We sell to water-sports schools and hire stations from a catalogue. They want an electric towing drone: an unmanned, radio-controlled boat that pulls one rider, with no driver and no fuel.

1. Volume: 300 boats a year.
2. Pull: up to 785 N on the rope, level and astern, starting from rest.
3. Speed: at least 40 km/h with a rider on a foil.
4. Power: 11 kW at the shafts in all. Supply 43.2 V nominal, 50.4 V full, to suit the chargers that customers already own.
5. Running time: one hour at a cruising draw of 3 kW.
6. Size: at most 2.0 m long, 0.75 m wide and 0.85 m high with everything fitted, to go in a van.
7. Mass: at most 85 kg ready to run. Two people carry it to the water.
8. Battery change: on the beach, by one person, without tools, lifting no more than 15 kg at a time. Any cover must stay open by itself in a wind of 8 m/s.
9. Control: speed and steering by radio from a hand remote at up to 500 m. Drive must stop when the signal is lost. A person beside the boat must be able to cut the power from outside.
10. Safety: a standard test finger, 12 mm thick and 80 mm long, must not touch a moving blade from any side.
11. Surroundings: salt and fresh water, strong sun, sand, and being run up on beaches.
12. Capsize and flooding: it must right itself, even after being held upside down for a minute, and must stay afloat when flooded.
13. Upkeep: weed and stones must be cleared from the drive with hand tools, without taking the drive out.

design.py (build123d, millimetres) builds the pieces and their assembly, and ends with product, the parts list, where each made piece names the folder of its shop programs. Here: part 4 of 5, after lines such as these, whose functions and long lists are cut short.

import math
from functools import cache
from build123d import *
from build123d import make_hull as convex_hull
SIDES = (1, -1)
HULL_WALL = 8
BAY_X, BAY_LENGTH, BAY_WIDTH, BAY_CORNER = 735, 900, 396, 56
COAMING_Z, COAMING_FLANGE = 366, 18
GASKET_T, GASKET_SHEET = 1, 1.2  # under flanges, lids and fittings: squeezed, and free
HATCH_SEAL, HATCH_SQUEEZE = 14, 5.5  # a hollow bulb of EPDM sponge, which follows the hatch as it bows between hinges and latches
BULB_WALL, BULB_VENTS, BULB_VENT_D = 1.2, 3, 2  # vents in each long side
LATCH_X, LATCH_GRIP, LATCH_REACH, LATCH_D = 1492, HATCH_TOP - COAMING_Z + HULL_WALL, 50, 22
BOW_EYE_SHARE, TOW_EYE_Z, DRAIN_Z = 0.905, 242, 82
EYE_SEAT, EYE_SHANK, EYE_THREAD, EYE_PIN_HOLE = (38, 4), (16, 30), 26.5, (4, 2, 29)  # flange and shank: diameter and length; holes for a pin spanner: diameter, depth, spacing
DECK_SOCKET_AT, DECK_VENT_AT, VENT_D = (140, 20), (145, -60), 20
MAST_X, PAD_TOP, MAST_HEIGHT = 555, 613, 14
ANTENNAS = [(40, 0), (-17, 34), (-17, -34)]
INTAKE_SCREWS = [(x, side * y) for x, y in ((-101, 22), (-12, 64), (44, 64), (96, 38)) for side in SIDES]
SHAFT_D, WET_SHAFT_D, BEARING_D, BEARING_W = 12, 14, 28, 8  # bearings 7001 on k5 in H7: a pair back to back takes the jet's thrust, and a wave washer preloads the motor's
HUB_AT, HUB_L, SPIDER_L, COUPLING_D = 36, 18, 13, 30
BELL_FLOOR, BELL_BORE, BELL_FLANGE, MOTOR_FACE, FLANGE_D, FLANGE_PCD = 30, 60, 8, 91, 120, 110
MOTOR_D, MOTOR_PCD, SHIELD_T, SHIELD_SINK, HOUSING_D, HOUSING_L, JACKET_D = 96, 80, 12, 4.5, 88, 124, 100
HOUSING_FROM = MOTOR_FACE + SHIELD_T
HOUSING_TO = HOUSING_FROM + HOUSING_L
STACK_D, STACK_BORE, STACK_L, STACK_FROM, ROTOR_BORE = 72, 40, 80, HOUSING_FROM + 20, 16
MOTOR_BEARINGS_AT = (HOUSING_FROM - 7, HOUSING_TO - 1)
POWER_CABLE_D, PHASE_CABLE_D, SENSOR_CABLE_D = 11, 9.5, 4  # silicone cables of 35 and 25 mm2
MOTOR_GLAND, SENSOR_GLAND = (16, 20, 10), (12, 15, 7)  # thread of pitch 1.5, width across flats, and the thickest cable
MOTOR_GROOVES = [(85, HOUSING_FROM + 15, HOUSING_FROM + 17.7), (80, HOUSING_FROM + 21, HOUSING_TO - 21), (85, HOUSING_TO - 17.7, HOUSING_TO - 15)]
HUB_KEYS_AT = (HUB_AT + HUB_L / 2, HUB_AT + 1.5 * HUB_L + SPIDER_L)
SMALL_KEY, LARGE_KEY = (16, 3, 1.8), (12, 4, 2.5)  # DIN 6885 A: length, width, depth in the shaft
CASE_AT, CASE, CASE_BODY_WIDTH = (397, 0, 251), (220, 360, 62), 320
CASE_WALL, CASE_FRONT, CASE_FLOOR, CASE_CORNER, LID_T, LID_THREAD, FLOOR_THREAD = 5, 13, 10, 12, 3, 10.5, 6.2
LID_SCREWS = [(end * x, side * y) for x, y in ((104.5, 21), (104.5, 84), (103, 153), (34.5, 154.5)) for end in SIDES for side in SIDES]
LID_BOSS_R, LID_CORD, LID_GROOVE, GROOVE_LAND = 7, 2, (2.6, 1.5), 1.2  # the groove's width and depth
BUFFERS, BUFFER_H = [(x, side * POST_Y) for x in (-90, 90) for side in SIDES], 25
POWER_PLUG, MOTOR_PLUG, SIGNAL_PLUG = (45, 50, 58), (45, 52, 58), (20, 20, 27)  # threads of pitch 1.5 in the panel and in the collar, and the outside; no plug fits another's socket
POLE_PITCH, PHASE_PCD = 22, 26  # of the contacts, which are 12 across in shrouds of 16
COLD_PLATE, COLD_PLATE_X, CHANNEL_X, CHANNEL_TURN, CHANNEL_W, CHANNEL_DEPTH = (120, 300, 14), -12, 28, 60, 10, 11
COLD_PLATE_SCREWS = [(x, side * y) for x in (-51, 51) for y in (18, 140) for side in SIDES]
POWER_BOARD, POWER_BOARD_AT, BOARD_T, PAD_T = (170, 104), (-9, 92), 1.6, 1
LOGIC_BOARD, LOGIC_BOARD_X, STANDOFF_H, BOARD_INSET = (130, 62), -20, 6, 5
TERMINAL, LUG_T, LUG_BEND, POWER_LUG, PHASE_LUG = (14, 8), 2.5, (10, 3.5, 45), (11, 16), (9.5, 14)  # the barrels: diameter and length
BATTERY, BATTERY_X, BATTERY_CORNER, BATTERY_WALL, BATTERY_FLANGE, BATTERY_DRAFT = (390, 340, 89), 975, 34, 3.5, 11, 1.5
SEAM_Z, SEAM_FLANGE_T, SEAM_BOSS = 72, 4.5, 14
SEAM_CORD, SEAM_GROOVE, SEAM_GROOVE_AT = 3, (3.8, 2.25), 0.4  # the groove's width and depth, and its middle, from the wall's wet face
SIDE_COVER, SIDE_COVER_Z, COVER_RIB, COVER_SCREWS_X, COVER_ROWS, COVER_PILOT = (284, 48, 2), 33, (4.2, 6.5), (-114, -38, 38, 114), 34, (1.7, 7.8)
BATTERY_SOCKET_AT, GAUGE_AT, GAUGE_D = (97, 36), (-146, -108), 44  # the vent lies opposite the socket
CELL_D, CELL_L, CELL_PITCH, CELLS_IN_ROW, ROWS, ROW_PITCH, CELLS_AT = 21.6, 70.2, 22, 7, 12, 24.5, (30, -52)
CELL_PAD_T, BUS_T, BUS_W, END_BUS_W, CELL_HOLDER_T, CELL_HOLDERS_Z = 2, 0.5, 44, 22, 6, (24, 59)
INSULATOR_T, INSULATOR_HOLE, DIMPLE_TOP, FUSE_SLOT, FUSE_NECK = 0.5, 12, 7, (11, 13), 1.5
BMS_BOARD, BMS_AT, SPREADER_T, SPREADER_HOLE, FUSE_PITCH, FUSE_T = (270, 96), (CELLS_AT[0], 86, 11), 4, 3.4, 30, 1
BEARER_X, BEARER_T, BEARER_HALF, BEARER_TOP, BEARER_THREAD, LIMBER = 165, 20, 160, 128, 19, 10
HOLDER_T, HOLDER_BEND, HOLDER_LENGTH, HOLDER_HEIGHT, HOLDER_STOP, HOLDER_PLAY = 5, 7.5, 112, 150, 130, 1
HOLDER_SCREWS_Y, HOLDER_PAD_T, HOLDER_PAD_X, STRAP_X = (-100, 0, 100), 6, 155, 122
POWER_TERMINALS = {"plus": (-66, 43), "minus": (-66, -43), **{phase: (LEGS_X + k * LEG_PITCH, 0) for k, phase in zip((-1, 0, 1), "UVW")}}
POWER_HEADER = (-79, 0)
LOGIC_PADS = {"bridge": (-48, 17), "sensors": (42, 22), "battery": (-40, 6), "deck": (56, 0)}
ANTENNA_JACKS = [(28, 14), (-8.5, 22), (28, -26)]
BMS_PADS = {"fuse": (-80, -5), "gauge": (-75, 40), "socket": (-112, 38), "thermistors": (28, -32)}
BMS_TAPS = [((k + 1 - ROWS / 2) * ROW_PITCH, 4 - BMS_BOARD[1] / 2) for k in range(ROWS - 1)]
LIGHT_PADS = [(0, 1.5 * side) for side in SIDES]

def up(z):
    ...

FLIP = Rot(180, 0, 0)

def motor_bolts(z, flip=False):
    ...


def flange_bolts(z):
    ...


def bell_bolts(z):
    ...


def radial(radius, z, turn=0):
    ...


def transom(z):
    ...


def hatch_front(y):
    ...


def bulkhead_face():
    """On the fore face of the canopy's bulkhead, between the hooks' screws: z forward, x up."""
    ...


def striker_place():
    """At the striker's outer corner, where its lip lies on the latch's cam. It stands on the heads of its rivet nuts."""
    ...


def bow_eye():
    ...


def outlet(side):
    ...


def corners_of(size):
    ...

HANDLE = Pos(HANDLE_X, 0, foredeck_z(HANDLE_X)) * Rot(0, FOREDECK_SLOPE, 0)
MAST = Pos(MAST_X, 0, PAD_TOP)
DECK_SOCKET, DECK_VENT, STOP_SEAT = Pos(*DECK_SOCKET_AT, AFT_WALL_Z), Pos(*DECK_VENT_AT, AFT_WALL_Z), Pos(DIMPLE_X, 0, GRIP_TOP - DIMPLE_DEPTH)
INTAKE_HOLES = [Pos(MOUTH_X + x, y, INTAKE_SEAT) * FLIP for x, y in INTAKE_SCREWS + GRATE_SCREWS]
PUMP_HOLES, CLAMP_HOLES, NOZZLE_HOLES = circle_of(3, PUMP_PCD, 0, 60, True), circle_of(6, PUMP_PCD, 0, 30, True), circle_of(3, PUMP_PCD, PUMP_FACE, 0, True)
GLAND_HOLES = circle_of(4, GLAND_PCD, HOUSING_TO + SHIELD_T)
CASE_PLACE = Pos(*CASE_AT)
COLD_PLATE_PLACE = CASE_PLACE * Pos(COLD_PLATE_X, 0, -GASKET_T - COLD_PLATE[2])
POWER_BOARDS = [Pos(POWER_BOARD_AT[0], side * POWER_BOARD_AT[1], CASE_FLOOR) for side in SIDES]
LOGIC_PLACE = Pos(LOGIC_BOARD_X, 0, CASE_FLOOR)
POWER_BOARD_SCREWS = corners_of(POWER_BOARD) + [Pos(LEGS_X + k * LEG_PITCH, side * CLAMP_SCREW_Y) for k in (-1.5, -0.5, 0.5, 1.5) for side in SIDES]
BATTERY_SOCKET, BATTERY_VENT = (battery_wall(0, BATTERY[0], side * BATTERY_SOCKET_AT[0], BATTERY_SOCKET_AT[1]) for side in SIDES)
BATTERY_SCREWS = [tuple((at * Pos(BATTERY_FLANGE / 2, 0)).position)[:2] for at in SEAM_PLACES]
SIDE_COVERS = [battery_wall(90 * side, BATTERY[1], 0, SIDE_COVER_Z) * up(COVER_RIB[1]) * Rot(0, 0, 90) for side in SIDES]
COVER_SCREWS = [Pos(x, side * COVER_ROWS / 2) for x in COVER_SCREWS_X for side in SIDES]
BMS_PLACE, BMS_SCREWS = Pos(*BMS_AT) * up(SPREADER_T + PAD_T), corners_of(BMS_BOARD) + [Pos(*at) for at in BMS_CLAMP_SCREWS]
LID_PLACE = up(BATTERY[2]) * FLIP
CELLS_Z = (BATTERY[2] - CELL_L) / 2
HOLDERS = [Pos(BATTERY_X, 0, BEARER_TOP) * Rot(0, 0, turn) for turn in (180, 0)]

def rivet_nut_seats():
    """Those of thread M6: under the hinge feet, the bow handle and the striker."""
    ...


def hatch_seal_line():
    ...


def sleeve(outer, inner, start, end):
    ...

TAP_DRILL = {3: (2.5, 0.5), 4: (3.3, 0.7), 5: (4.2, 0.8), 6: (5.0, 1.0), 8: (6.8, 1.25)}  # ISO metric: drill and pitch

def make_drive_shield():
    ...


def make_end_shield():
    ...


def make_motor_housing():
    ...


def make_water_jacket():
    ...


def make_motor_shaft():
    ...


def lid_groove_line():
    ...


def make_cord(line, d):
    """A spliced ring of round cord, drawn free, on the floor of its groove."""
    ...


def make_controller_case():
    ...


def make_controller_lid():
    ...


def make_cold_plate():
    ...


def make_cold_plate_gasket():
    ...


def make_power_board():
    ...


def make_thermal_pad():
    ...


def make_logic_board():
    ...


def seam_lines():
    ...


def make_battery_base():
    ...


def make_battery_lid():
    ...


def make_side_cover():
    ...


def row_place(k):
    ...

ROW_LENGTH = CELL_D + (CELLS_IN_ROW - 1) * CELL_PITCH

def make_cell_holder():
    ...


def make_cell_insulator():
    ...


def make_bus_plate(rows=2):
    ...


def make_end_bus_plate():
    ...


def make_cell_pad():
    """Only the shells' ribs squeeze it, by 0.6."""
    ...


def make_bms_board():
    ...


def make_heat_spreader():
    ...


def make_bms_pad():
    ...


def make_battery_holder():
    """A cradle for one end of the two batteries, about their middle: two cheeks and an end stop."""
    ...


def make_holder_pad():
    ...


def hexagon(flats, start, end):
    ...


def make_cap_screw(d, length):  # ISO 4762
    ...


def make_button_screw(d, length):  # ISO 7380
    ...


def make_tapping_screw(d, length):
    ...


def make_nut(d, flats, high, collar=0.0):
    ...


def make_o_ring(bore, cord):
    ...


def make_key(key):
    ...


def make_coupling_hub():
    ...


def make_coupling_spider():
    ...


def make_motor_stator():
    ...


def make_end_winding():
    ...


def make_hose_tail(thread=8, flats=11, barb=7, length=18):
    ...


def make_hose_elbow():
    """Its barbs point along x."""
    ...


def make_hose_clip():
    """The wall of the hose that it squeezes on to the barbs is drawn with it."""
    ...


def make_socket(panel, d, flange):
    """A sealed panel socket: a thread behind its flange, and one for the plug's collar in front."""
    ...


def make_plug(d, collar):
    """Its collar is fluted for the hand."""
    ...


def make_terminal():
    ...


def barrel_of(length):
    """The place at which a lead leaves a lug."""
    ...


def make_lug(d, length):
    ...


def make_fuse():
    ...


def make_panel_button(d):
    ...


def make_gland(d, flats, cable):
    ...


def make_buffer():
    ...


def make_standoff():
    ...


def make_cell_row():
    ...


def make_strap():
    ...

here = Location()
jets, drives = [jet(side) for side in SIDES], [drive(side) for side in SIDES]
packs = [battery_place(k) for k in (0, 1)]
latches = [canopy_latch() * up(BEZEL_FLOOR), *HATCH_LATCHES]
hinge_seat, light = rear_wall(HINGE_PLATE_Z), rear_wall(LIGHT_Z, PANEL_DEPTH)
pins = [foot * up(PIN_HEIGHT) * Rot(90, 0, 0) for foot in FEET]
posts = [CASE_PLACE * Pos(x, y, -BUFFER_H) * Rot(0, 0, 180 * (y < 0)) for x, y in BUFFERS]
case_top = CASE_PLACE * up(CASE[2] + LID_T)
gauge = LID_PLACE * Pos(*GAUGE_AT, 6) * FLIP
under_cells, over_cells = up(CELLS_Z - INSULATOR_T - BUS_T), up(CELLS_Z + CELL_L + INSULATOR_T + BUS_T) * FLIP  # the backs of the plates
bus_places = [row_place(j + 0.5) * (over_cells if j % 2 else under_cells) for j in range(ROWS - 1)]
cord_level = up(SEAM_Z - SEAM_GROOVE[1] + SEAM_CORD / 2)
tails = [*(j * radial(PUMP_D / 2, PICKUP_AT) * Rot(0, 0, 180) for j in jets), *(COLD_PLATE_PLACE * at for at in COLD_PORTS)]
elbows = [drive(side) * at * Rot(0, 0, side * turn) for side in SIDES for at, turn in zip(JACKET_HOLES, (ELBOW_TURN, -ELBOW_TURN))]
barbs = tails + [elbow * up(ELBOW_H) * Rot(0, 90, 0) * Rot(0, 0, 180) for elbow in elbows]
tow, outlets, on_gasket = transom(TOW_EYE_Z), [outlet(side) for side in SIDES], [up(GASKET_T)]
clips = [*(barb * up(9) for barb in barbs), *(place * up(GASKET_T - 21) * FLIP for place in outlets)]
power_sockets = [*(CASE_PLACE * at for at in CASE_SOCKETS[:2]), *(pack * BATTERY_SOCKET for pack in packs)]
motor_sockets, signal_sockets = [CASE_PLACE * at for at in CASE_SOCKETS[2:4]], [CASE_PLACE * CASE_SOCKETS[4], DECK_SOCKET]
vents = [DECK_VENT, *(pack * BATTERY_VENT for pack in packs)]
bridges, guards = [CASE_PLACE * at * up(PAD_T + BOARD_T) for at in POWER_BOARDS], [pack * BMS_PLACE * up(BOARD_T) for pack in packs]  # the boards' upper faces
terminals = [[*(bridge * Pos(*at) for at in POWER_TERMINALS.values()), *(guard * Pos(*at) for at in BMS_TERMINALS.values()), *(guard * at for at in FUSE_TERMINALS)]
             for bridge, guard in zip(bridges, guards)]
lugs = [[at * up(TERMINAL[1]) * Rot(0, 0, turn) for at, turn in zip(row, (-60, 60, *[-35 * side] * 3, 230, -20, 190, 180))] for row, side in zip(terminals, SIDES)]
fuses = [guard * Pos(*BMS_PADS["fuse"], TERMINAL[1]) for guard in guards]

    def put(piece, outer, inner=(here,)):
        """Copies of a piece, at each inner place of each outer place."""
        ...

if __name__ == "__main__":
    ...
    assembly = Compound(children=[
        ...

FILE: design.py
        *put(make_cap_screw(5, 40), drives, bell_bolts(BELL_FLOOR)),  # Bell screw
        *put(make_coupling_hub(), drives, [up(HUB_AT), up(HUB_AT + 2 * HUB_L + SPIDER_L) * FLIP]),  # Coupling hub
        *put(make_coupling_spider(), drives, [up(HUB_AT + HUB_L)]),  # Coupling spider
        *put(make_key(LARGE_KEY), drives, [radial(SHAFT_D / 2 - LARGE_KEY[2], z) for z in HUB_KEYS_AT]),  # Coupling key
        *put(sleeve(4, 0, -6, 0) - hexagon(2, -2.5, 0), drives, [radial(SHAFT_D / 2 - LARGE_KEY[2] + LARGE_KEY[1] + 6, z) for z in HUB_KEYS_AT]),  # Set screw
        *put(make_drive_shield(), drives),  # Drive shield
        *put(make_motor_housing(), drives),  # Motor housing
        *put(make_water_jacket(), drives),  # Water jacket
        *put(make_o_ring(85, 2), drives, [up(sum(groove[1:]) / 2) for groove in MOTOR_GROOVES[::2]]),  # Jacket O-ring
        *put(make_end_shield(), drives),  # End shield
        *put(make_motor_stator(), drives, [up(STACK_FROM)]),  # Motor stator
        *put(make_end_winding(), drives, [up(STACK_FROM) * FLIP, up(STACK_FROM + STACK_L)]),  # Motor winding
        *put(sleeve(STACK_BORE - 1.2, ROTOR_BORE, 0, STACK_L), drives, [up(STACK_FROM)]),  # Motor rotor
        *put(make_motor_shaft(), drives),  # Motor shaft
        *put(sleeve(27, 21, 0, 1), drives, [up(MOTOR_BEARINGS_AT[1] + BEARING_W)]),  # Wave washer
        *put(make_cap_screw(5, 20), drives, flange_bolts(HOUSING_FROM)),  # Motor screw
        *put(make_cap_screw(4, 16), drives, motor_bolts(MOTOR_FACE + SHIELD_SINK, True)),  # Drive shield screw
        *put(make_cap_screw(4, 20), drives, motor_bolts(HOUSING_TO + SHIELD_T)),  # Shield screw
        *put(make_gland(*MOTOR_GLAND), drives, GLAND_HOLES[1:]),  # Motor gland
        *put(make_gland(*SENSOR_GLAND), drives, GLAND_HOLES[:1]),  # Sensor gland
        *put(make_hose_tail(), tails),  # Hose tail
        *put(make_hose_elbow(), elbows),  # Hose elbow
        *put(make_hose_clip(), clips),  # Hose clip

        *put(make_buffer(), posts),  # Rubber mount
        *put(make_nut(6, 10, 5.2, 1.8), posts, [up(BUFFER_H + CASE_FLOOR)]),  # Mount nut
        CASE_PLACE * make_controller_case(),  # Controller case-1
        CASE_PLACE * up(CASE[2] - LID_GROOVE[1] + LID_CORD / 2) * make_cord(lid_groove_line(), LID_CORD),  # Lid gasket-1
        case_top * up(-LID_T) * make_controller_lid(),  # Controller lid-1
        *put(make_button_screw(4, 12), [case_top], [Pos(*at) for at in LID_SCREWS]),  # Lid screw
        COLD_PLATE_PLACE * make_cold_plate(),  # Cold plate-1
        COLD_PLATE_PLACE * up(COLD_PLATE[2]) * make_cold_plate_gasket(),  # Cold plate gasket-1
        *put(make_cap_screw(4, 20), [COLD_PLATE_PLACE], [Pos(*at) * FLIP for at in COLD_PLATE_SCREWS]),  # Cold plate screw
        *put(make_thermal_pad(), [CASE_PLACE], POWER_BOARDS),  # Thermal pad
        *put(make_power_board(), [CASE_PLACE * up(PAD_T)], POWER_BOARDS),  # Power board
        *put(make_button_screw(3, 8), bridges, POWER_BOARD_SCREWS),  # Power board screw
        *put(make_terminal(), terminals[0] + terminals[1]),  # Power terminal
        *put(make_lug(*POWER_LUG), [at for row in lugs for at in row[:2] + row[5:]]),  # Power lug
        *put(make_lug(*PHASE_LUG), [at for row in lugs for at in row[2:5]]),  # Phase lug
        *put(make_button_screw(6, 8), lugs[0] + lugs[1], [up(LUG_T)]),  # Terminal screw
        *put(make_standoff(), [CASE_PLACE * LOGIC_PLACE], corners_of(LOGIC_BOARD)),  # Standoff
        CASE_PLACE * LOGIC_PLACE * up(STANDOFF_H) * make_logic_board(),  # Logic board-1
        *put(make_button_screw(3, 6), [CASE_PLACE * LOGIC_PLACE * up(STANDOFF_H + BOARD_T)], corners_of(LOGIC_BOARD)),  # Logic board screw
        *put(make_socket(*POWER_PLUG), power_sockets),  # Power socket
        *put(make_plug(*POWER_PLUG[1:]), power_sockets),  # Power plug
        *put(make_socket(*MOTOR_PLUG), motor_sockets),  # Motor socket
        *put(make_plug(*MOTOR_PLUG[1:]), motor_sockets),  # Motor plug
        *put(make_socket(*SIGNAL_PLUG), signal_sockets),  # Signal socket
        *put(make_plug(*SIGNAL_PLUG[1:]), signal_sockets),  # Signal plug

        *put(make_battery_holder(), HOLDERS),  # Battery holder
        *put(make_button_screw(6, 20), HOLDERS, [Pos(BEARER_X, y, HOLDER_T) for y in HOLDER_SCREWS_Y]),  # Holder screw
        *put(make_holder_pad(), HOLDERS, [Pos(HOLDER_PAD_X, 0, HOLDER_T)]),  # Holder pad
        *put(make_strap(), HOLDERS, [Pos(STRAP_X, 0, 0)]),  # Battery strap
        *put(make_battery_base(), packs),  # Battery base
        *put(make_cord(seam_lines()[0], SEAM_CORD), packs, [cord_level]),  # Seam gasket
        *put(make_cord(seam_lines()[1], SEAM_CORD), packs, [cord_level]),  # Grip gasket
        *put(make_battery_lid(), packs, [LID_PLACE]),  # Battery lid
        *put(make_tapping_screw(3.5, 16), packs, [Pos(*at, SEAM_Z + SEAM_FLANGE_T) for at in BATTERY_SCREWS]),  # Battery screw
        *put(make_side_cover(), packs, SIDE_COVERS),  # Side cover
        *put(make_tapping_screw(2.2, 9.5), packs, [cover * at * up(SIDE_COVER[2]) for cover in SIDE_COVERS for at in COVER_SCREWS]),  # Cover screw
        *put(make_nut(POWER_PLUG[0], 50, 5), packs, [BATTERY_SOCKET * up(-BATTERY_WALL) * FLIP * Rot(0, 0, 30)]),  # Socket nut
        *put(make_panel_button(GAUGE_D), packs, [gauge]),  # Charge gauge
        *put(make_cell_row(), packs, [row_place(k) * up(CELLS_Z) for k in range(ROWS)]),  # Cell row
        *put(make_cell_holder(), packs, [up(z) for z in CELL_HOLDERS_Z]),  # Cell holder
        *put(make_cell_insulator(), packs, [Pos(*CELLS_AT) * face * up(BUS_T) for face in (under_cells, over_cells)]),  # Cell insulator
        *put(make_bus_plate(), packs, bus_places),  # Bus plate
        *put(make_end_bus_plate(), packs, [row_place(k) * over_cells for k in (0, ROWS - 1)]),  # End bus plate
        *put(make_cell_pad(), packs, [Pos(*CELLS_AT) * face * up(-CELL_PAD_T) for face in (under_cells, over_cells)]),  # Cell pad
        *put(make_heat_spreader(), packs, [Pos(*BMS_AT)]),  # Heat spreader
        *put(make_bms_pad(), packs, [BMS_PLACE * up(-PAD_T)]),  # BMS pad
        *put(make_bms_board(), packs, [BMS_PLACE]),  # BMS board
        *put(make_tapping_screw(2.9, 13), guards, BMS_SCREWS),  # BMS screw
        *put(make_fuse(), fuses),  # Main fuse
        *put(make_button_screw(6, 8), fuses, [Pos(0, side * FUSE_PITCH / 2, FUSE_T) for side in SIDES]),  # Fuse screw
    ])

    def named(piece, *numbers):
        return [f"{piece}-{k}" for k in numbers]

    def share(piece, each, k=0):
        """The copies of a piece that belong to the k-th of several like units."""
        return named(piece, *range(each * k + 1, each * (k + 1) + 1))

    def thread(male, d, pitch, start, end):
        return {"male": male, "d": d, "pitch": pitch, "from": [0, 0, start], "to": [0, 0, end]}

    def made(piece, material, finish):
        return {piece: {"folder": piece.lower().replace(" ", "_"), "material": material, "finish": finish}}

    def unit(name, material, finish, grams, *threads, **more):
        return {"bought": name, "material": material, "finish": finish, "grams": grams, **({"threads": list(threads)} if threads else {}), **more}

    def standard(name, finish="stainless steel"):
        return {"bought": name, "finish": finish}

    STEEL, ALU, CAST_ALU, EPDM, NBR = "stainless steel 316", "aluminium 6061-T6", "aluminium A356", "rubber EPDM", "rubber NBR"
    BRIGHT, DARK, BLACK, RUBBER = "stainless steel", "#2b2b2e paint", "#26262a plastic", "black rubber"
    MOTOR = "frameless brushless motor 72 x 80, 300 rpm/V, 5.5 kW at 9200 rpm when water-cooled, 15000 rpm at most, Hall sensors and thermistor"
    LATCH, COUPLING = "quarter-turn compression latch M22, IP67, wing handle, grip 37, with detents and stops", "jaw coupling size 14, 30 x 49, bores 12 with keyway, 12 N m"
    BEARING = "angular contact ball bearing 7001 AC-2RZ, 12 x 28 x 8, stainless, matched for pairs, 40000 rpm"
    SEAL = "mechanical face seal 14 mm, EN 12756, carbon on silicon carbide, FKM, 20 m/s"
    PLUGS = (("Power", POWER_PLUG, "touch-proof, two poles of 200 A for 35 mm2, with pilot and data pins", 125), ("Motor", MOTOR_PLUG, "three poles of 200 A for 25 mm2, with seven sensor pins", 160),
             ("Signal", SIGNAL_PLUG, "three coaxial and eight signal contacts", 25))
    pieces = {
        **made("Hull", "HDPE", BLACK), **made("Post", "HDPE", BLACK), **made("Aft bearer", "HDPE", BLACK), **made("Fore bearer", "HDPE", BLACK),
        **made("Canopy", "ASA", "#eceef0 plastic"), **made("Hatch", "ASA", BLACK),
        **made("Eye seat", STEEL, "blackened steel"), **made("Hatch stiffener", "aluminium 6063-T6", "aluminium"), **made("Hinge strip", STEEL, BRIGHT),
        **made("Eye gasket", EPDM, RUBBER), **made("Outlet gasket", EPDM, RUBBER), **made("Drain gasket", EPDM, RUBBER),
        **made("Handle gasket", EPDM, RUBBER), **made("Foot gasket", EPDM, RUBBER), **made("Bow handle", CAST_ALU, DARK), **made("Tow plate", STEEL, BRIGHT), **made("Striker", STEEL, BRIGHT),
        **made("Hinge plate", STEEL, BRIGHT), **made("Backing plate", STEEL, DARK), **made("Hinge foot", STEEL, BRIGHT),
        **made("Latch bezel", "acetal (POM)", BLACK), **made("Bulkhead", "ASA", "#eceef0 plastic"), **made("Prop hook", STEEL, BRIGHT), **made("Canopy hinge arm", STEEL, BRIGHT), **made("Hatch hinge arm", STEEL, BRIGHT),
        **made("Antenna base", "ASA", "#c9ccd0 plastic"), **made("Light lens", "PC", "#e0141e plastic"), **made("Light gasket", EPDM, RUBBER), **made("Light board", "FR4", "white plastic"),
        **made("Intake", CAST_ALU, "#8a8d92 paint"), **made("Intake gasket", EPDM, RUBBER), **made("Intake frame", STEEL, BRIGHT), **made("Grate", STEEL, BRIGHT),
        **made("Pump housing", ALU, DARK), **made("Transom gasket", EPDM, RUBBER), **made("Clamp ring", STEEL, BRIGHT), **made("Wear ring", "acetal (POM)", "white plastic"),
        **made("Impeller", STEEL, BRIGHT), **made("Pump stator", CAST_ALU, DARK), **made("Tail cone", "acetal (POM)", BLACK),
        **made("Nozzle", STEEL, BRIGHT), **made("Starboard nozzle", STEEL, BRIGHT),
        **made("Pump shaft", STEEL, BRIGHT), **made("Bell housing", ALU, "aluminium"), **made("Bearing spacer", STEEL, BRIGHT),
        **made("Drive shield", ALU, DARK), **made("End shield", ALU, DARK), **made("Motor housing", ALU, "aluminium"), **made("Water jacket", ALU, "aluminium"),
        **made("Motor shaft", STEEL, BRIGHT),
        **made("Controller case", ALU, "#4a4c50 paint"), **made("Controller lid", "aluminium 5052-H32", "#4a4c50 paint"),
        **made("Cold plate", ALU, "aluminium"), **made("Cold plate gasket", EPDM, RUBBER), **made("Thermal pad", "silicone", "#8fb4d8 plastic"),
        **made("Power board", "FR4", "green plastic"), **made("Logic board", "FR4", "green plastic"), **made("BMS board", "FR4", "green plastic"),
        **made("Battery holder", "aluminium 5052-H32", DARK), **made("Holder pad", EPDM, RUBBER),
        **made("Battery base", "PC-ABS V0", BLACK), **made("Battery lid", "PC-ABS V0", BLACK), **made("Side cover", "ABS V0", BLACK), **made("Cell insulator", "PC V0", "#2f6b55 plastic"),
        **made("Cell holder", "ABS V0", "#55585c plastic"), **made("Bus plate", "copper", "copper"), **made("End bus plate", "copper", "copper"),
        **made("Cell pad", "foam", "#77797c plastic"), **made("Heat spreader", "aluminium 5052-H32", "aluminium"), **made("BMS pad", "silicone", "#8fb4d8 plastic"),

        "Bow foam": unit("two-part polyurethane resin, poured to closed-cell foam of 35 kg/m3", "polyurethane resin foam", "#d9c98a plastic", 785),
        **{f"{place} edge trim": unit(f"EPDM edge trim for 3.5 mm panels, {length} long", EPDM, RUBBER, round(0.037 * length), flexible=True)
           for place, length in (("Port", 1230), ("Starboard", 1230), ("Aft", 860), ("Nose", 430))},
        "Hatch seal": unit(f"hollow bulb seal {HATCH_SEAL} x {BULB_WALL}, closed-cell EPDM sponge, self-adhesive, vented, spliced to a ring of {hatch_seal_line().length:.0f}", "foam", RUBBER, 60),
        **{f"Rivet nut M{d}": unit(f"closed-end blind rivet nut M{d} x {length} for 6 to 9 of plastic, stainless A4", STEEL, BRIGHT, grams, thread(False, d, TAP_DRILL[d][1], -HULL_WALL - 3, 2 - length))
           for d, length, grams in ((6, 25, 7), (8, 28, 10))},
        **{name: unit(f"O-ring cord {d} mm, silicone 40 Shore A, spliced to a ring of {line.length:.0f}", "silicone", RUBBER, round(0.0009 * d * d * line.length, 1))
           for name, d, line in (("Lid gasket", LID_CORD, lid_groove_line()), *zip(("Seam gasket", "Grip gasket"), (SEAM_CORD, SEAM_CORD), seam_lines()))},
        "Vent": unit("pressure relief vent M20 x 1.5 with membrane and burst disc, IP68", "PA6", BLACK, 5, thread(True, VENT_D, 1.5, 0, -14)),
        "Prop washer": unit("large washer ISO 7093 M6, 6.4 x 18 x 1.6, stainless A4", STEEL, BRIGHT, 2.8),
        "Intake sleeve": unit("spacer sleeve 10 x 6.4 x 10, stainless A4", STEEL, BRIGHT, 3.7),
        "Anode": unit("zinc disc anode 40 x 10, hole 4.5", "zinc", "zinc", 55),
        "Eye bolt": unit("long-shank eye bolt M8 x 24, 140 kg, stainless A4", STEEL, BRIGHT, 52, thread(True, 8, 1.25, 0, -24)),
        "Eye nut": unit("thin hexagon nut M16 x 1.5, stainless A4", STEEL, BRIGHT, 19, thread(False, EYE_SHANK[0], 1.5, 0, 8)),
        "Outlet": unit("skin fitting M10 for 6 mm hose, stainless A4", STEEL, BRIGHT, 12, thread(True, 10, 1.5, 0, -16)),
        "Drain socket": unit("transom drain socket M16, nylon", "PA6", BLACK, 4, thread(True, 16, 1.5, 0, -15), thread(False, 12, 1.5, 3, -15)),
        "Drain plug": unit("drain plug M12 with sealing lip, nylon", "PA6", "#55585c plastic", 3, thread(True, 12, 1.5, 0, -12)),
        **{name: unit(f"panel nut M{d} x 1.5, stainless", STEEL, BRIGHT, grams, thread(False, d, 1.5, 0, 5))
           for name, d, grams in (("Panel nut M16", 16, 6), ("Panel nut M20", 20, 7), ("Latch nut", LATCH_D, 10), ("Socket nut", POWER_PLUG[0], 23))},
        "Antenna": unit("sealed whip antenna, 2.4 GHz or 915 MHz, M8 stud with lead", "TPU", BLACK, 16, thread(True, 8, 1.25, -12, -30)),
        "Lead clamp": unit("strain relief grommet for a hole of 6, two leads", EPDM, RUBBER, 0.4),
        "Hinge pin": unit("clevis pin 6 x 22 with groove, stainless A4", STEEL, BRIGHT, 6),
        "Latch body": unit(LATCH, "PA6-GF30", "#44464a plastic", 16, thread(True, LATCH_D, 1.5, -2, -24)),
        "Latch handle": unit(LATCH, STEEL, "#5c5f64 paint", 60, thread(False, 5, 0.8, -LATCH_GRIP - 3.8, -LATCH_GRIP + 8)),
        "Latch cam": unit("latch cam 50 x 4, square 7, stainless", STEEL, BRIGHT, 30),
        "Eye O-ring": standard("ORING 16x2.5", RUBBER), "Pump O-ring": standard("ORING 76x2.5", RUBBER), "Bell O-ring": standard("ORING 33x2", RUBBER), "Jacket O-ring": standard("ORING 85x2", RUBBER),
        "Impeller key": unit("parallel key DIN6885 A 3 x 3 x 16, stainless A4", STEEL, BRIGHT, 1.1),
        "Coupling key": unit("parallel key DIN6885 A 4 x 4 x 12, stainless A4", STEEL, BRIGHT, 1.4),
        "Tail bush": unit("water-lubricated flanged plain bush 8 x 12 x 15, PEEK", "PEEK", "#b9a77c plastic", 1.5),
        "Spout": unit("hose barb fitting M5, hose 4 mm, stainless", STEEL, BRIGHT, 3, thread(True, 5, 0.8, 0, -5)),
        "Hose tail": unit("hose barb fitting M8x1, hose 6 mm, acetal", "acetal (POM)", BLACK, 1.2, thread(True, 8, 1, 0, -5)),
        "Hose elbow": unit("hose barb elbow M8x1, hose 6 mm, acetal", "acetal (POM)", BLACK, 2.2, thread(True, 8, 1, 0, -5)),
        "Hose clip": unit("ear hose clamp 10.5 x 6, stainless", STEEL, BRIGHT, 1.5),
        "Bonded seal": unit("bonded seal M5, 5.7 x 10 x 1, stainless and nitrile", STEEL, DARK, 0.4),
        "Shaft seal": unit(SEAL, "silicon carbide in an FKM cup", RUBBER, 6), "Seal head": unit(SEAL, STEEL, BRIGHT, 16),
        "Bearing inner ring": unit(BEARING, "stainless steel 420", BRIGHT, 10), "Bearing outer ring": unit(BEARING, "stainless steel 420", BRIGHT, 12),
        "Shaft circlip": unit("shaft circlip DIN 471 14 x 1, stainless", "stainless spring steel 301", BRIGHT, 0.6, flexible=True),
        "Bore circlip": unit("bore circlip DIN 472 28 x 1.2, stainless", "stainless spring steel 301", BRIGHT, 1.8, flexible=True),
        "Wave washer": unit("wave spring washer 21 x 27 for bearing 7001", "stainless spring steel 301", BRIGHT, 0.6, flexible=True),
        "Coupling hub": unit(COUPLING, "aluminium", "aluminium", 36, {"male": False, "d": 4, "pitch": 0.7, "from": [15, 0, HUB_L / 2], "to": [7.8, 0, HUB_L / 2]}),
        "Coupling spider": unit(COUPLING, "TPU", "#c0281e plastic", 5),
        "Motor stator": unit(MOTOR, "laminated silicon steel", "steel", 1650), "Motor winding": unit(MOTOR, "copper, potted", "copper", 140),
        "Motor rotor": unit(MOTOR, "steel with neodymium magnets", "nickel", 590),
        **{name: unit(f"sealed cable gland M{d} x 1.5, nickel-plated brass, cable {least} to {most}", "brass", "nickel", grams, thread(True, d, 1.5, 0, -8))
           for name, (d, _, most), least, grams in (("Motor gland", MOTOR_GLAND, 5, 24), ("Sensor gland", SENSOR_GLAND, 3, 14))},
        "Rubber mount": unit("rubber buffer mount 20 x 25 M6, two studs 18 mm", EPDM, RUBBER, 25, thread(True, 6, 1, 0, -18), thread(True, 6, 1, BUFFER_H, BUFFER_H + 18)),
        "Stop button": unit("latching stop push button 16 mm, IP68, three break contacts, with seal and leads", STEEL, "#3a3a3e paint", 18, thread(True, 16, 1.5, 0, -14)),
        "Charge gauge": unit("push-button charge indicator 16 mm, IP68, bezel 44", STEEL, BRIGHT, 40, thread(True, 16, 1.5, 0, -14)),
        "Standoff": unit("hexagon standoff M3 x 6, male and female", "brass", "nickel", 1.2, thread(True, 3, 0.5, 0, -5), thread(False, 3, 0.5, STANDOFF_H, 1)),
        **{f"{kind} socket": unit(f"keyed panel socket M{panel} with flange seal, IP68, {rating}", "PA6-GF30", "#3a3a3e plastic", grams, thread(True, panel, 1.5, 0, -15), thread(True, d, 1.5, 3, 15))
           for kind, (panel, d, _), rating, grams in PLUGS},
        **{f"{kind} plug": unit(f"keyed cable plug with screw collar M{d}, IP68, {rating}", "PA6-GF30", "#3a3a3e plastic", round(1.6 * grams), thread(False, d, 1.5, 4, 15))
           for kind, (_, d, _), rating, grams in PLUGS},
        "Power terminal": unit("solder terminal M6, tinned brass, 14 x 14 x 8, 250 A", "brass", "nickel", 11.5, thread(False, 6, 1, TERMINAL[1], 0)),
        "Power lug": unit("crimp lug 35 mm2, M6, bent 45 degrees, tinned copper", "copper", "nickel", 11), "Phase lug": unit("crimp lug 25 mm2, M6, bent 45 degrees, tinned copper", "copper", "nickel", 8),
        "Main fuse": unit("bolt-down fuse 200 A 58 V, M6, holes 30 apart", "copper in PA6", "#3a3a3e plastic", 6),
        "Battery strap": unit("webbing strap 25 mm with cam buckle", "fabric", "#18181a plastic", 60, flexible=True),
        "Cell row": unit("seven lithium-ion power cells 21700, 3.6 V 5 Ah 50 A, glued in a row", "steel", "#3f8f5a plastic", 490),
        **{name: standard(size) for size, names in {
            "ISO4762 M6x30": ["Handle screw"], "ISO4035 M10": ["Outlet nut"], "ISO4035 M8": ["Antenna nut"],
            "ISO7380 M6x18": ["Canopy hinge screw", "Prop screw"], "ISO7380 M6x14": ["Hatch hinge screw"], "ISO7380 M6x25": ["Foot screw", "Grate screw"], "ISO10642 M6x25": ["Intake screw"],
            "ISO7380 M6x20": ["Holder screw"], "ISO7040 M6": ["Mount nut"], "DIN6799 5": ["Pin clip"], "ISO7380 M5x10": ["Cam screw"], "ISO7380 M6x22": ["Striker screw"],
            "ISO4762 M4x10": ["Anode screw"], "ISO7040 M10": ["Impeller nut"], "ISO4762 M5x12": ["Nozzle screw"], "ISO4762 M5x40": ["Bell screw"], "ISO4026 M4x6": ["Set screw"],
            "ISO4762 M5x20": ["Motor screw"], "ISO4762 M4x16": ["Drive shield screw"], "ISO4762 M4x20": ["Shield screw", "Cold plate screw"], "ISO7380 M4x12": ["Lid screw"],
            "ISO7380 M6x8": ["Terminal screw", "Fuse screw"], "ISO7380 M3x8": ["Power board screw"], "ISO7380 M3x6": ["Logic board screw"],
            "TAPPING 2.2x9.5": ["Cover screw"], "TAPPING 2.9x11": ["Light screw"], "TAPPING 2.9x13": ["BMS screw"], "TAPPING 3.5x16": ["Battery screw"],
        }.items() for name in names},
        "Pump screw": standard("ISO4762 M5x100", DARK), "Clamp screw": standard("ISO7380 M5x25", DARK),
    }

    def way(place, z=1):
        return [round(z * v, 5) for v in Plane(place).z_dir]

    def step(copies, direction, travel, **more):
        return {"put": copies, "from": direction, "travel": travel, **more}

    def path(copies, *moves):
        return {"put": copies, "path": [list(move) for move in moves]}

    def group(name, *steps):
        return {"group": name, "steps": list(steps)}

    def through_bay(copies, place, back, z=-1):
        """Off its seat inside the hull, to the middle of the bay, and out."""
        first = Vector(way(place, z)) * back
        start = place.position + first
        return path(copies, first, (Vector(min(max(start.X, 400), 1100), start.Y * 0.3, min(max(start.Z, 220), 290)) - start), (0, 0, 400))

    UP, DOWN = [0, 0, 1], [0, 0, -1]

    def drive_steps(k):
        one, fore, aft, top = lambda *names: [f"{name}-{k + 1}" for name in names], way(jets[k]), way(jets[k], -1), UP
        bearing = lambda j: named("Bearing inner ring", 4 * k + j) + named("Bearing outer ring", 4 * k + j)
        return [
            group(f"shaft {k + 1}", {"put": one("Pump shaft")}, step(bearing(1), fore, 60), step(bearing(2), fore, 50)),
            group(f"bell {k + 1}", {"put": one("Bell housing")}, step(one("Bell O-ring"), aft, 20), step([f"@shaft {k + 1}"], fore, 350), step(one("Bore circlip"), fore, 80),
                  step(one("Shaft seal", "Seal head"), aft, 240), step(one("Shaft circlip"), aft, 220), step(one("Impeller key"), top, 10), step(one("Bearing spacer"), fore, 80),
                  path(named("Coupling key", 2 * k + 1), (0, 0, 4), Vector(fore) * 70), step(named("Coupling hub", 2 * k + 1), fore, 70), step(named("Set screw", 2 * k + 1), top, 60)),
            group(f"rotor {k + 1}", {"put": one("Motor shaft")}, step(one("Motor rotor"), fore, 130), step(bearing(3), aft, 50), step(bearing(4), fore, 20)),
            group(f"motor {k + 1}", {"put": one("Motor housing")}, step(one("Motor stator") + share("Motor winding", 2, k), fore, 130),
                  step(named("Jacket O-ring", 2 * k + 1), aft, 30), step(named("Jacket O-ring", 2 * k + 2), fore, 30), step(one("Water jacket"), fore, 140),
                  step(one("Drive shield"), aft, 20), step(share("Drive shield screw", 4, k), aft, 30), step([f"@rotor {k + 1}"], fore, 180), step(one("Wave washer"), fore, 20),
                  step(one("End shield"), fore, 30), step(share("Shield screw", 4, k), fore, 30), step(share("Motor gland", 3, k) + one("Sensor gland"), fore, 20),
                  *(item for j in (2 * k, 2 * k + 1) for item in (step(named("Hose elbow", j + 1), way(elbows[j]), 20), step(named("Hose clip", len(tails) + j + 1), way(barbs[len(tails) + j]), 50))),
                  step(named("Coupling key", 2 * k + 2), top, 70), step(named("Coupling hub", 2 * k + 2), aft, 30), step(named("Set screw", 2 * k + 2), top, 60)),
            group(f"stator {k + 1}", {"put": one("Pump stator")}, step(one("Tail bush"), fore, 40), step(one("Tail cone"), aft, 20)),
            group(f"pump housing {k + 1}", {"put": one("Pump housing")}, step(one("Wear ring"), aft, 100), step(one("Pump O-ring"), fore, 20)),
        ]

    def jet_unit_steps(k):
        fore = way(jets[k])
        return [step([f"@bell {k + 1}"], fore, 270), step(share("Bell screw", 4, k), fore, 90), step(named("Coupling spider", k + 1), fore, 50),
                step([f"@motor {k + 1}"], fore, 60), step(share("Motor screw", 4, k), fore, 170)]

    def pump_steps(k):
        one, aft = lambda name: named(name, k + 1), way(jets[k], -1)
        return [step(named("Transom gasket", 2 * k + 1), aft, 100), step([f"@pump housing {k + 1}"], aft, 190), step(share("Bonded seal", len(PUMP_HOLES + CLAMP_HOLES), k), aft, 100),
                step(share("Pump screw", len(PUMP_HOLES), k), aft, 190), step(share("Clamp screw", len(CLAMP_HOLES), k), aft, 100),
                *(through_bay(one(piece), tails[k], 50, 1) for piece in ("Hose tail", "Hose clip")),
                step(one("Impeller"), aft, 170), step(one("Impeller nut"), aft, 130), step([f"@stator {k + 1}"], aft, 130), step([("Nozzle-1", "Starboard nozzle-1")[k]], aft, 90),
                step(share("Nozzle screw", 3, k), aft, 90), step(one("Spout"), UP, 20)]

    def battery_steps(k):
        one, top, under = lambda name: named(name, k + 1), way(packs[k]), way(packs[k], -1)
        plates, socket, vent = share("Bus plate", ROWS - 1, k), power_sockets[2 + k], vents[1 + k]
        return [
            group(f"cells {k + 1}", {"put": named("Cell holder", 2 * k + 1)}, step(share("Cell row", ROWS, k), top, 40), step(named("Cell holder", 2 * k + 2), top, 40),
                  step(named("Cell insulator", 2 * k + 1), under, 10), step(named("Cell insulator", 2 * k + 2), top, 10),
                  step(plates[::2], under, 10), step(plates[1::2] + share("End bus plate", 2, k), top, 10), step(named("Cell pad", 2 * k + 1), under, 10), step(named("Cell pad", 2 * k + 2), top, 10)),
            group(f"battery lid {k + 1}", {"put": one("Battery lid")}, step(one("Charge gauge"), top, 40), step(named("Panel nut M16", 2 + k), under, 50)),
            group(f"BMS {k + 1}", {"put": one("BMS board")}, step(share("Power terminal", len(terminals[k]), k)[5:], top, 20)),
            group(f"battery {k + 1}", {"put": one("Battery base")}, step(named("Power socket", 3 + k), way(socket), 40), path(one("Socket nut"), Vector(way(socket, -1)) * 12, Vector(top) * 90),
                  step(named("Vent", 2 + k), way(vent), 40), path(named("Panel nut M20", 2 + k), Vector(way(vent, -1)) * 16, Vector(top) * 60),
                  *(step(copies, top, 70) for copies in (one("Heat spreader"), one("BMS pad"), [f"@BMS {k + 1}"], share("BMS screw", len(BMS_SCREWS), k), one("Main fuse"), share("Fuse screw", 2, k))),
                  step([f"@cells {k + 1}"], top, 80), step(share("Power lug", 6, k)[2:], top, 70), step(share("Terminal screw", len(lugs[k]), k)[5:], top, 70),
                  step(one("Seam gasket") + one("Grip gasket"), top, 30), step([f"@battery lid {k + 1}"], top, 60), step(share("Battery screw", len(BATTERY_SCREWS), k), top, 40),
                  *(step(copies, way(packs[k] * cover), 20) for j, cover in enumerate(SIDE_COVERS, 2 * k) for copies in (named("Side cover", j + 1), share("Cover screw", len(COVER_SCREWS), j)))),
        ]

    def bridge_steps(k):
        return [group(f"bridge {k + 1}", {"put": named("Power board", k + 1)}, step(share("Power terminal", len(terminals[k]), k)[:5], UP, 20)),
                *(step(copies, UP, 70) for copies in (named("Thermal pad", k + 1), [f"@bridge {k + 1}"], share("Power board screw", len(POWER_BOARD_SCREWS), k),
                                                      share("Power lug", 6, k)[:2] + share("Phase lug", 3, k), share("Terminal screw", len(lugs[k]), k)[:5]))]

    def latch_steps(k):
        out, under = way(latches[k]), way(latches[k], -1)
        return [step(named("Latch body", k + 1) + named("Latch handle", k + 1), out, 60), step(named("Latch nut", k + 1), under, 80),
                step(named("Latch cam", k + 1), under, 50), step(named("Cam screw", k + 1), under, 50)]

    aft_of = way(hinge_seat)
    order = [
        {"put": ["Hull-1"]},
        *(path(named("Post", k + 1), (0, 0, 20), (40, 0, 0), (0, 0, 300)) for k in range(4)), path(["Aft bearer-1"], (0, 0, 400)), path(["Fore bearer-1"], (0, 0, 20), (-40, 0, 0), (0, 0, 400)),
        *(step(named("Rivet nut M6", k + 1), way(seat), 120) for k, seat in enumerate(rivet_nut_seats()[:-2])),
        path(named("Rivet nut M6", 11, 12), Vector(way(striker_place())) * 50, (0, 0, 80)), step(["Rivet nut M8-1"], way(bow_eye()), 100),
        *(step(copies, way(HANDLE), 80) for copies in (share("Handle gasket", 2), ["Bow handle-1"], share("Handle screw", 2))),
        through_bay(["Tow plate-1"], tow, 50), *(step([copy], way(tow), 100) for copy in ("Eye O-ring-1", "Eye seat-1")), through_bay(["Eye nut-1"], tow, 50), step(["Eye bolt-1"], way(tow), 100),
        *(step([copy], way(bow_eye()), 100) for copy in ("Eye gasket-1", "Eye bolt-2")),
        *(step(named(piece, k + 1), way(place), 50) for k, place in enumerate(outlets) for piece in ("Outlet gasket", "Outlet")),
        *(through_bay([copy], place, 50) for k, place in enumerate(outlets) for copy in (f"Outlet nut-{k + 1}", f"Hose clip-{len(barbs) + k + 1}")),
        step(["Drain gasket-1"], [-1, 0, 0], 100), step(["Drain socket-1"], [-1, 0, 0], 100), through_bay(["Panel nut M16-1"], transom(DRAIN_Z), 30), step(["Drain plug-1"], [-1, 0, 0], 100),
        step(["Signal socket-2", "Vent-1", "Stop button-1"], UP, 90), through_bay(["Panel nut M20-1"], DECK_VENT, 90), through_bay(["Panel nut M20-4"], DECK_SOCKET, 90),
        step(share("Foot gasket", 4), UP, 110), step(share("Hinge foot", 4), UP, 110), step(share("Foot screw", 8), UP, 110),
        path(["Striker-1"], (-20, 0, 0), (0, 0, 80)), path(named("Striker screw", 1, 2), Vector(way(striker_place())) * 50, (0, 0, 80)),
        {"put": ["Bow foam-1"], "in_place": "poured"},
        *(through_bay([copy], jets[k], 50, 1) for k in (0, 1) for copy in (f"Transom gasket-{2 * k + 2}", f"Clamp ring-{k + 1}")),
        *drive_steps(0), *drive_steps(1),
        group("jet unit", {"put": ["Intake-1"]}, *jet_unit_steps(0), *jet_unit_steps(1)),
        step(["Intake gasket-1"], UP, 400), path(["@jet unit"], (5, 0, 2), (0, 0, 108), (225, 0, 0), (0, 0, 300)),
        *(step(copies, DOWN, 90) for copies in (share("Intake sleeve", len(INTAKE_HOLES)), ["Intake frame-1"], share("Intake screw", len(INTAKE_SCREWS)), ["Grate-1"], share("Grate screw", 2),
                                                ["Anode-1"], ["Anode screw-1"])),
        *pump_steps(0), *pump_steps(1),
        group("controller", {"put": ["Controller case-1"]}, step(["Cold plate gasket-1"], DOWN, 10), step(["Cold plate-1"], DOWN, 20), step(share("Cold plate screw", 8), DOWN, 30),
              *(step(named(piece, first, first + 1), [0, side, 0], 50) for first, side in zip((3, 5), SIDES) for piece in ("Hose tail", "Hose clip")),
              *bridge_steps(0), *bridge_steps(1),
              step(share("Standoff", 4), UP, 70), step(["Logic board-1"], UP, 70), step(share("Logic board screw", 4), UP, 70),
              step([*share("Power socket", 2), *share("Motor socket", 2), "Signal socket-1"], [1, 0, 0], 30), step(["Lid gasket-1"], UP, 10), step(["Controller lid-1"], UP, 30),
              step(share("Lid screw", len(LID_SCREWS)), UP, 20), step(["Vent-4"], [-1, 0, 0], 30)),
        path(share("Rubber mount", 4), (0, 0, 25), (60, 0, 0), (0, 0, 250)), path(["@controller"], (0, 0, 20), (60, 0, 0), (0, 0, 250)),
        path(share("Mount nut", 4), (0, 0, 20), (60, 0, 0), (0, 0, 250)),
        path([*share("Power plug", 2), *share("Motor plug", 2), "Signal plug-1"], (30, 0, 0), (0, 0, 250)),
        step(share("Battery holder", 2), UP, 350), step(share("Holder screw", 6), UP, 350), step(share("Holder pad", 2), UP, 350),
        *battery_steps(0), *battery_steps(1), step(["@battery 2"], UP, 350), step(["@battery 1"], UP, 250), {"put": share("Battery strap", 2), "in_place": "tied"},
        *(path(named("Power plug", 3 + k), Vector(way(power_sockets[2 + k])) * 30, (0, 0, 300)) for k in (0, 1)), step(["Signal plug-2"], UP, 60),
        group("hatch", {"put": ["Hatch-1"]}, step(share("Hatch stiffener", 2), DOWN, 60), step(share("Hatch hinge arm", 2), way(hatch_front(0)), 20),
              *(path(copies, Vector(way(hatch_front(0), -1)) * 20, (0, 0, -40)) for copies in (["Hinge strip-1"], share("Hatch hinge screw", 4))), step(["Hatch seal-1"], DOWN, 40), *latch_steps(1), *latch_steps(2)),
        {**path(["@hatch"], (7.3, 0, 0), (0, 0, 120)), "turn": {"at": [BAY_X - BAY_LENGTH / 2, 0, COAMING_Z - HULL_WALL], "axis": [0, -1, 0], "angle": 0.7}},
        *(step(named("Hinge pin", k + 1), way(pins[k]), 30) for k in (2, 3)), step(named("Pin clip", 3, 4), [1, 0, 0], 20),
        group("bulkhead", {"put": ["Bulkhead-1"]}, step(share("Prop hook", 2), way(bulkhead_face()), 20), *(step(share(piece, 4), way(bulkhead_face(), -1), 30) for piece in ("Prop washer", "Prop screw"))),
        group("canopy", {"put": ["Canopy-1"]}, step(["@bulkhead"], [-0.2, 0, -1], 160), step(["Port edge trim-1", "Starboard edge trim-1"], DOWN, 50), step(["Aft edge trim-1"], DOWN, 60),
              step(["Nose edge trim-1"], [1, 0, 0], 60), step(["Hinge plate-1"], aft_of, 20),
              path(["Backing plate-1"], Vector(aft_of) * -30, (0, 0, -120)), step(share("Canopy hinge arm", 2), aft_of, 20), path(share("Canopy hinge screw", 4), Vector(aft_of) * -30, (0, 0, -120)),
              step(["Light gasket-1"], aft_of, 50), step(["Light board-1"], aft_of, 50), step(["Light lens-1"], aft_of, 50), path([*share("Light screw", 2), "Lead clamp-1"], Vector(aft_of) * -30, (0, 0, -220)),
              step(["Antenna base-1"], UP, 20), step(share("Antenna", 3), UP, 40), step(share("Antenna nut", 3), DOWN, 290), step(["Latch bezel-1"], way(latches[0]), 20), *latch_steps(0)),
        path(["@canopy"], Plane(latches[0]).x_dir * -30, (0, 0, 300)),
        *(step(named("Hinge pin", k + 1), way(pins[k]), 30) for k in (0, 1)), step(named("Pin clip", 1, 2), [-1, 0, 0], 80),
    ]

    def rotor(k):
        return [*(f"{piece}-{k + 1}" for piece in ("Pump shaft", "Impeller", "Impeller key", "Impeller nut", "Seal head", "Shaft circlip", "Bearing spacer", "Coupling spider", "Motor shaft", "Motor rotor")),
                *(copy for piece in ("Coupling hub", "Coupling key", "Set screw") for copy in share(piece, 2, k)), *share("Bearing inner ring", 4, k)]

    def joins_of(k):
        one = lambda piece: f"{piece}-{k + 1}"
        rows, (first, last) = share("Cell row", ROWS, k), share("End bus plate", 2, k)
        plates = [first, *share("Bus plate", ROWS - 1, k), last]
        return [
            [one("Wear ring"), one("Pump housing"), "press"], [one("Tail bush"), one("Pump stator"), "press"], [one("Tail cone"), one("Pump stator"), "press"],
            [one("Shaft seal"), one("Bell housing"), "press"], [one("Seal head"), one("Pump shaft"), "press"],
            *([inner, one(shaft), "press"] for inner, shaft in zip(share("Bearing inner ring", 4, k), ("Pump shaft", "Pump shaft", "Motor shaft", "Motor shaft"))),
            [one("Shaft circlip"), one("Pump shaft"), "snap"], [one("Bore circlip"), one("Bell housing"), "snap"],
            [one("Motor stator"), one("Motor housing"), "glue"], [one("Motor rotor"), one("Motor shaft"), "glue"],
            *([row, holder, "glue"] for row in rows for holder in share("Cell holder", 2, k)),
            *([plate, row, "weld"] for j, row in enumerate(rows) for plate in plates[j:j + 2]),  # laser welds
            *([terminal, one("Power board" if j < len(POWER_TERMINALS) else "BMS board"), "solder"] for j, terminal in enumerate(share("Power terminal", len(terminals[k]), k))),
            *([sheet, row, "glue"] for sheet in share("Cell insulator", 2, k) for row in (rows[0], rows[-1])),  # self-adhesive, like the pads
            *([pad, plate, "glue"] for pad, face in zip(share("Cell pad", 2, k), (plates[1::2], plates[::2])) for plate in face),
            [one("Holder pad"), one("Battery holder"), "glue"], [one("Battery strap"), one("Battery holder"), "tie"],  # buckled round the holder and both batteries
        ]

    def at(place, x, y, z, heading, body="hull"):
        """A point of a cable and its heading, given in the frame of a place."""
        frame = Plane(place)
        direction = (frame.from_local_coords(Vector(heading).normalized()) - frame.origin)
        return [body, [round(v, 2) for v in frame.from_local_coords((x, y, z))], [round(v, 4) for v in direction]]

    def cable(d, finish, *through):
        return {"d": d, "finish": finish, "through": list(through)}

    FORE, AFT, RED, ORANGE, GREY, HOSE = [1, 0, 0], [-1, 0, 0], "#b8231c plastic", "#e0701c plastic", "#8a8d92 plastic", "#3f8fd0 plastic"
    POWER_END, MOTOR_END, SIGNAL_END = (24 + plug[1] for plug in (POWER_PLUG, MOTOR_PLUG, SIGNAL_PLUG))
    SOCKET_BACK, POLE, PILOT, ON_HEADER = -15, POLE_PITCH / 2, 15, 6
    logic = CASE_PLACE * LOGIC_PLACE * up(STANDOFF_H + BOARD_T)

    def from_lug(lug, size=POWER_LUG):
        return at(lug * barrel_of(size[1]), 0, 0, 0, UP)

    def from_logic(header, side):
        return at(logic, LOGIC_PADS[header][0], side * LOGIC_PADS[header][1], ON_HEADER, UP)

    def drive_cables(k):
        side, motor, supply, phases, battery = SIDES[k], drives[k], power_sockets[k], motor_sockets[k], power_sockets[2 + k]
        pins = [tuple(place.position * PHASE_PCD / 2)[:2] for place in (Rot(0, 0, 90 + 120 * j * side) * Pos(1, 0) for j in (1, 0, -1))] + [(-15 * side, 9)]
        halfway = Pos(((battery * up(POWER_END)).position + (supply * up(POWER_END)).position) / 2)
        for d, finish, x, y in ((POWER_CABLE_D, RED, POLE, 0), (POWER_CABLE_D, RUBBER, -POLE, 0), (4, GREY, 0, PILOT)):
            start, end = at(battery, -y, -x, POWER_END, UP), at(supply, x, y, POWER_END, DOWN)
            twist = [at(halfway, 0, -y, x, Vector(end[1]) - Vector(start[1]))] * (side > 0)  # the upper battery's lead makes half a turn
            yield cable(d, finish, start, *twist, end)
        for pole, finish, lug in ((1, RED, lugs[k][0]), (-1, RUBBER, lugs[k][1])):
            yield cable(POWER_CABLE_D, finish, from_lug(lug), at(CASE_PLACE, -20, side * POWER_BOARD_AT[1] + 8 * pole, 53, (1, side * 0.1, 0)), at(supply, POLE * pole, 0, SOCKET_BACK, UP))
        yield cable(3, GREY, from_logic("battery", side), at(CASE_PLACE, 10, side * 35, 57, (1, side * 0.7, 0)), at(CASE_PLACE, 66, side * 104, 57, (0.6, side, 0)), at(supply, 0, PILOT, SOCKET_BACK, UP))
        for j, lug in zip((0, 2, 1), lugs[k][2:5]):
            yield cable(PHASE_CABLE_D, ORANGE, from_lug(lug, PHASE_LUG), at(phases, *pins[j], SOCKET_BACK, UP))
        yield cable(3, GREY, from_logic("sensors", side), at(phases, *pins[3], SOCKET_BACK, UP))
        yield cable(3, GREY, from_logic("bridge", side), at(CASE_PLACE, -88, side * 54, 48, (0, side, 0)), at(bridges[k], *POWER_HEADER, ON_HEADER, DOWN))
        for pin, gland, (d, finish) in zip(pins, ((1, 2, 3, 0), (3, 2, 1, 0))[k], [(PHASE_CABLE_D, ORANGE)] * 3 + [(SENSOR_CABLE_D, GREY)]):
            start, end = at(phases, *pin, MOTOR_END, UP), at(motor * GLAND_HOLES[gland], 0, 0, 22, DOWN)
            middle = (Vector(start[1]) + Vector(end[1])) / 2 + Vector((start[1][2] - end[1][2]) / 2, 0, 0)
            yield cable(d, finish, start, at(here, *middle, Vector(end[1]) - Vector(start[1])), end, at(motor * GLAND_HOLES[gland], 0, 0, STACK_FROM + STACK_L - HOUSING_TO, DOWN))

    def hoses(k):
        """Silicone hoses 6 x 9, from the pump through the cold plate and the motor's jacket overboard."""
        side, pump, (plate_in, plate_out), (jacket_in, jacket_out) = SIDES[k], barbs[k], barbs[2 + 2 * k:4 + 2 * k], barbs[6 + 2 * k:8 + 2 * k]
        leaves, enters = lambda tail: at(tail, 0, 0, 18, UP), lambda tail: at(tail, 0, 0, 18, DOWN)
        yield cable(9, HOSE, leaves(pump), at(here, 150, side * 175, 276, (1, side * 0.4, 0)), at(here, 310, side * 215, 240, (1, 0, -0.2)), enters(plate_in))
        yield cable(9, HOSE, leaves(plate_out), at(here, 420, side * 205, 205, (0.2, 0, -1)), at(here, 445, side * 185, 140, (0.2, -side * 0.7, -0.7)), enters(jacket_in))
        yield cable(9, HOSE, leaves(jacket_out), at(here, 525, side * 170, 222, (0, side, 0)), at(here, 490, side * 225, 240, (-0.9, side * 0.25, 0.35)),
                    at(here, 412, side * 240, 280, (-0.6, side * 0.45, 0.65)), at(outlet(side), 0, 0, GASKET_T - 30, UP))

    def battery_leads(k):
        pack, bms, socket, port, inboard = packs[k], guards[k], power_sockets[2 + k], (0, 1, 0), (0, -1, 0)
        edge, top = CELLS_AT[1] + ROW_LENGTH / 2 - 4, CELLS_Z + CELL_L + INSULATOR_T + BUS_T / 2
        for row, by, finish, lug in ((0, 8, RED, lugs[k][5]), (ROWS - 1, -8, RUBBER, lugs[k][6])):  # flat braid of 35 mm2, welded to the end plates
            x = row_place(row).position.X + by
            yield cable(6, finish, from_lug(lug), at(pack, x, edge + 22, 64, UP), at(pack, x, edge, top, inboard))
        for pole, finish, lug, by in ((1, RED, lugs[k][7], (-122, 92, 52)), (-1, RUBBER, lugs[k][8], (-116, 116, 47))):
            yield cable(POWER_CABLE_D, finish, from_lug(lug), at(pack, *by, (-1, -0.15, -0.15)), at(socket, 0, -POLE * pole, SOCKET_BACK, UP))
        for j, (x, y) in enumerate(BMS_TAPS):
            upper = [at(pack, BMS_AT[0] + x, edge, top, port), at(pack, BMS_AT[0] + x, BMS_AT[1] + y, 55, DOWN)]
            lower = [at(pack, BMS_AT[0] + x, edge, BATTERY[2] - top, port), at(bms, x, y - 7, 5, (0, 1, 0.6))]
            yield cable(1, GREY, *(upper if j % 2 else lower), at(bms, x, y, 0, DOWN))
        for row in (4, 7):
            yield cable(2, GREY, at(bms, *BMS_PADS["thermistors"], ON_HEADER, UP), at(pack, row_place(row).position.X, edge + 4, BATTERY[2] / 2, inboard))
        yield cable(3, GREY, at(bms, *BMS_PADS["socket"], ON_HEADER, UP), at(pack, -116, 128, 37, (-1, -0.3, 0)), at(socket, -PILOT, 0, SOCKET_BACK, UP))
        yield cable(3, GREY, at(bms, *BMS_PADS["gauge"], ON_HEADER, UP), at(pack, -100, 132, 52, AFT), at(pack * gauge, 0, 0, -22, UP))

    def under_canopy(x, y, *onward):
        """From the deck plug, in a loop that lets the canopy open."""
        return [at(DECK_SOCKET, x, y, SIGNAL_END, UP), at(here, 180 + x, DECK_SOCKET_AT[1] + y, 515 - x, FORE), *onward]

    # Rails. Each battery gives 43.2 V (50.4 V when full), through the fuse of 200 A and the cut-off of its BMS board, to one power board: 35 mm2.
    #   At full power it gives 150 A and sags to 40.7 V: 6.1 kW, of which 5.5 reach the shaft. The peak is 170 A. Cruising at 3 kW in all, the two last an hour.
    #   Each power board drives one motor through three phases of 25 mm2, at 146 A; the motor's Hall sensors and thermistor return to the logic board.
    #   Each power board makes 12 V, 0.5 A behind a fuse of 1 A, for its gate drivers and the logic board, which makes 3.3 V, 0.5 A (controller, radios, sensors).
    #   A battery's poles are dead until its pilot loop of 8 mA is closed, through its plug and the stop button on the stern handle; then its BMS wakes, precharges the bridge and switches on.
    #   So the button cuts both batteries off from outside, and its third contact disables both bridges. Under way the jets also stop when the remote's signal does, or the boat rolls over.
    #   The three antennas and the stern light reach the logic board through the deck plug. There is no brake or fan.
    cables = [
        *(one for k in (0, 1) for run in (drive_cables, hoses, battery_leads) for one in run(k)),
        cable(4, RUBBER, from_logic("deck", 1), at(signal_sockets[0], 0, -3, SOCKET_BACK, UP)),
        *(cable(1.8, RUBBER, at(logic, *jack, 2, UP), at(signal_sockets[0], y, 3, SOCKET_BACK, UP)) for jack, y in zip(ANTENNA_JACKS, (0, 4, -4))),
        cable(7, RUBBER, at(signal_sockets[0], 3, 0, SIGNAL_END, UP), at(here, 577, 13, 303, (0, 0.45, 0.9)), at(here, 550, DECK_SOCKET_AT[1] + 4, 324, AFT),
              at(here, 185, DECK_SOCKET_AT[1], 324, AFT), at(DECK_SOCKET, 0, 0, SOCKET_BACK, UP)),
        cable(5, RUBBER, at(signal_sockets[0], -4, 0, SIGNAL_END, UP), at(here, 575, -8, 303, UP), at(here, 550, -10, 324, AFT), at(here, 85, 0, 324, AFT), at(STOP_SEAT, 0, 0, -22, UP)),
        *(cable(3, RUBBER, *under_canopy(3, 3.2 * j, at(here, 420, DECK_SOCKET_AT[1] + 3.2 * j, 425, FORE, "canopy"), at(MAST, x, y, MAST_HEIGHT - 26.5, UP, "canopy")))
          for j, (x, y) in zip((0, 1, -1), ANTENNAS)),
        *(cable(1.6, finish, *under_canopy(-2, y, at(here, 340, DECK_SOCKET_AT[1] - 10 + y, 430, FORE, "canopy"), at(here, 385, y, 478, UP, "canopy"),
                                           at(light, 0, -y, -45, UP, "canopy"), at(light, 0, -y, GASKET_T, UP, "canopy")))
          for finish, (_, y) in zip((RED, RUBBER), LIGHT_PADS)),
    ]

    trims = [f"{place} edge trim-1" for place in ("Port", "Starboard", "Aft", "Nose")]
    product = {
        "name": "Electric tow boat with two water jets",
        "yearly": 300,
        "pieces": pieces,
        "bodies": {
            "hull": ["Hull-1"], "port rotor": rotor(0), "starboard rotor": rotor(1),
            "canopy": ["Canopy-1", *trims, "Hinge plate-1", "Backing plate-1", *share("Canopy hinge arm", 2), *share("Canopy hinge screw", 4), "Bulkhead-1", *share("Prop hook", 2), *share("Prop washer", 4), *share("Prop screw", 4),
                       "Antenna base-1", *share("Antenna", 3), *share("Antenna nut", 3), "Light gasket-1", "Light board-1", "Light lens-1", *share("Light screw", 2), "Lead clamp-1", "Latch bezel-1", "Latch body-1", "Latch nut-1"],
            "hatch": ["Hatch-1", "Hatch seal-1", *share("Hatch stiffener", 2), *share("Hatch hinge arm", 2), "Hinge strip-1", *share("Hatch hinge screw", 4), *named("Latch body", 2, 3), *named("Latch nut", 2, 3)],
            **{name: [f"{piece}-{k + 1}" for piece in ("Latch handle", "Latch cam", "Cam screw")] for k, name in enumerate(("nose latch", "port latch", "starboard latch"))},
        },
        # Screws and hose tails in tapped metal are set with threadlocker, which also seals their threads, and the stern light is potted; these have no join
        "joins": [
            *([copy, "Hull-1", "weld"] for copy in (*share("Post", 4), "Aft bearer-1", "Fore bearer-1")),  # extrusion welds
            *([nut, "Hull-1", "crimp"] for nut in (*share("Rivet nut M6", len(rivet_nut_seats())), "Rivet nut M8-1")),
            ["Bow foam-1", "Hull-1", "rests"],  # poured in place, and wedged by the taper of the bow
            ["Hatch seal-1", "Hatch-1", "glue"], ["Lead clamp-1", "Canopy-1", "press"], *([trim, "Canopy-1", "glue"] for trim in trims),
            *([stiffener, "Hatch-1", "glue"] for stiffener in share("Hatch stiffener", 2)),  # elastic polyurethane
            ["Bulkhead-1", "Canopy-1", "glue"],  # gap-filling methacrylate
            *([clip, barb, "clamp"] for clip, barb in zip(share("Hose clip", len(clips)), share("Hose tail", len(tails)) + share("Hose elbow", len(elbows)) + share("Outlet", 2))),
            *([clip, pin, "snap"] for clip, pin in zip(share("Pin clip", 4), share("Hinge pin", 4))), *joins_of(0), *joins_of(1),
        ],
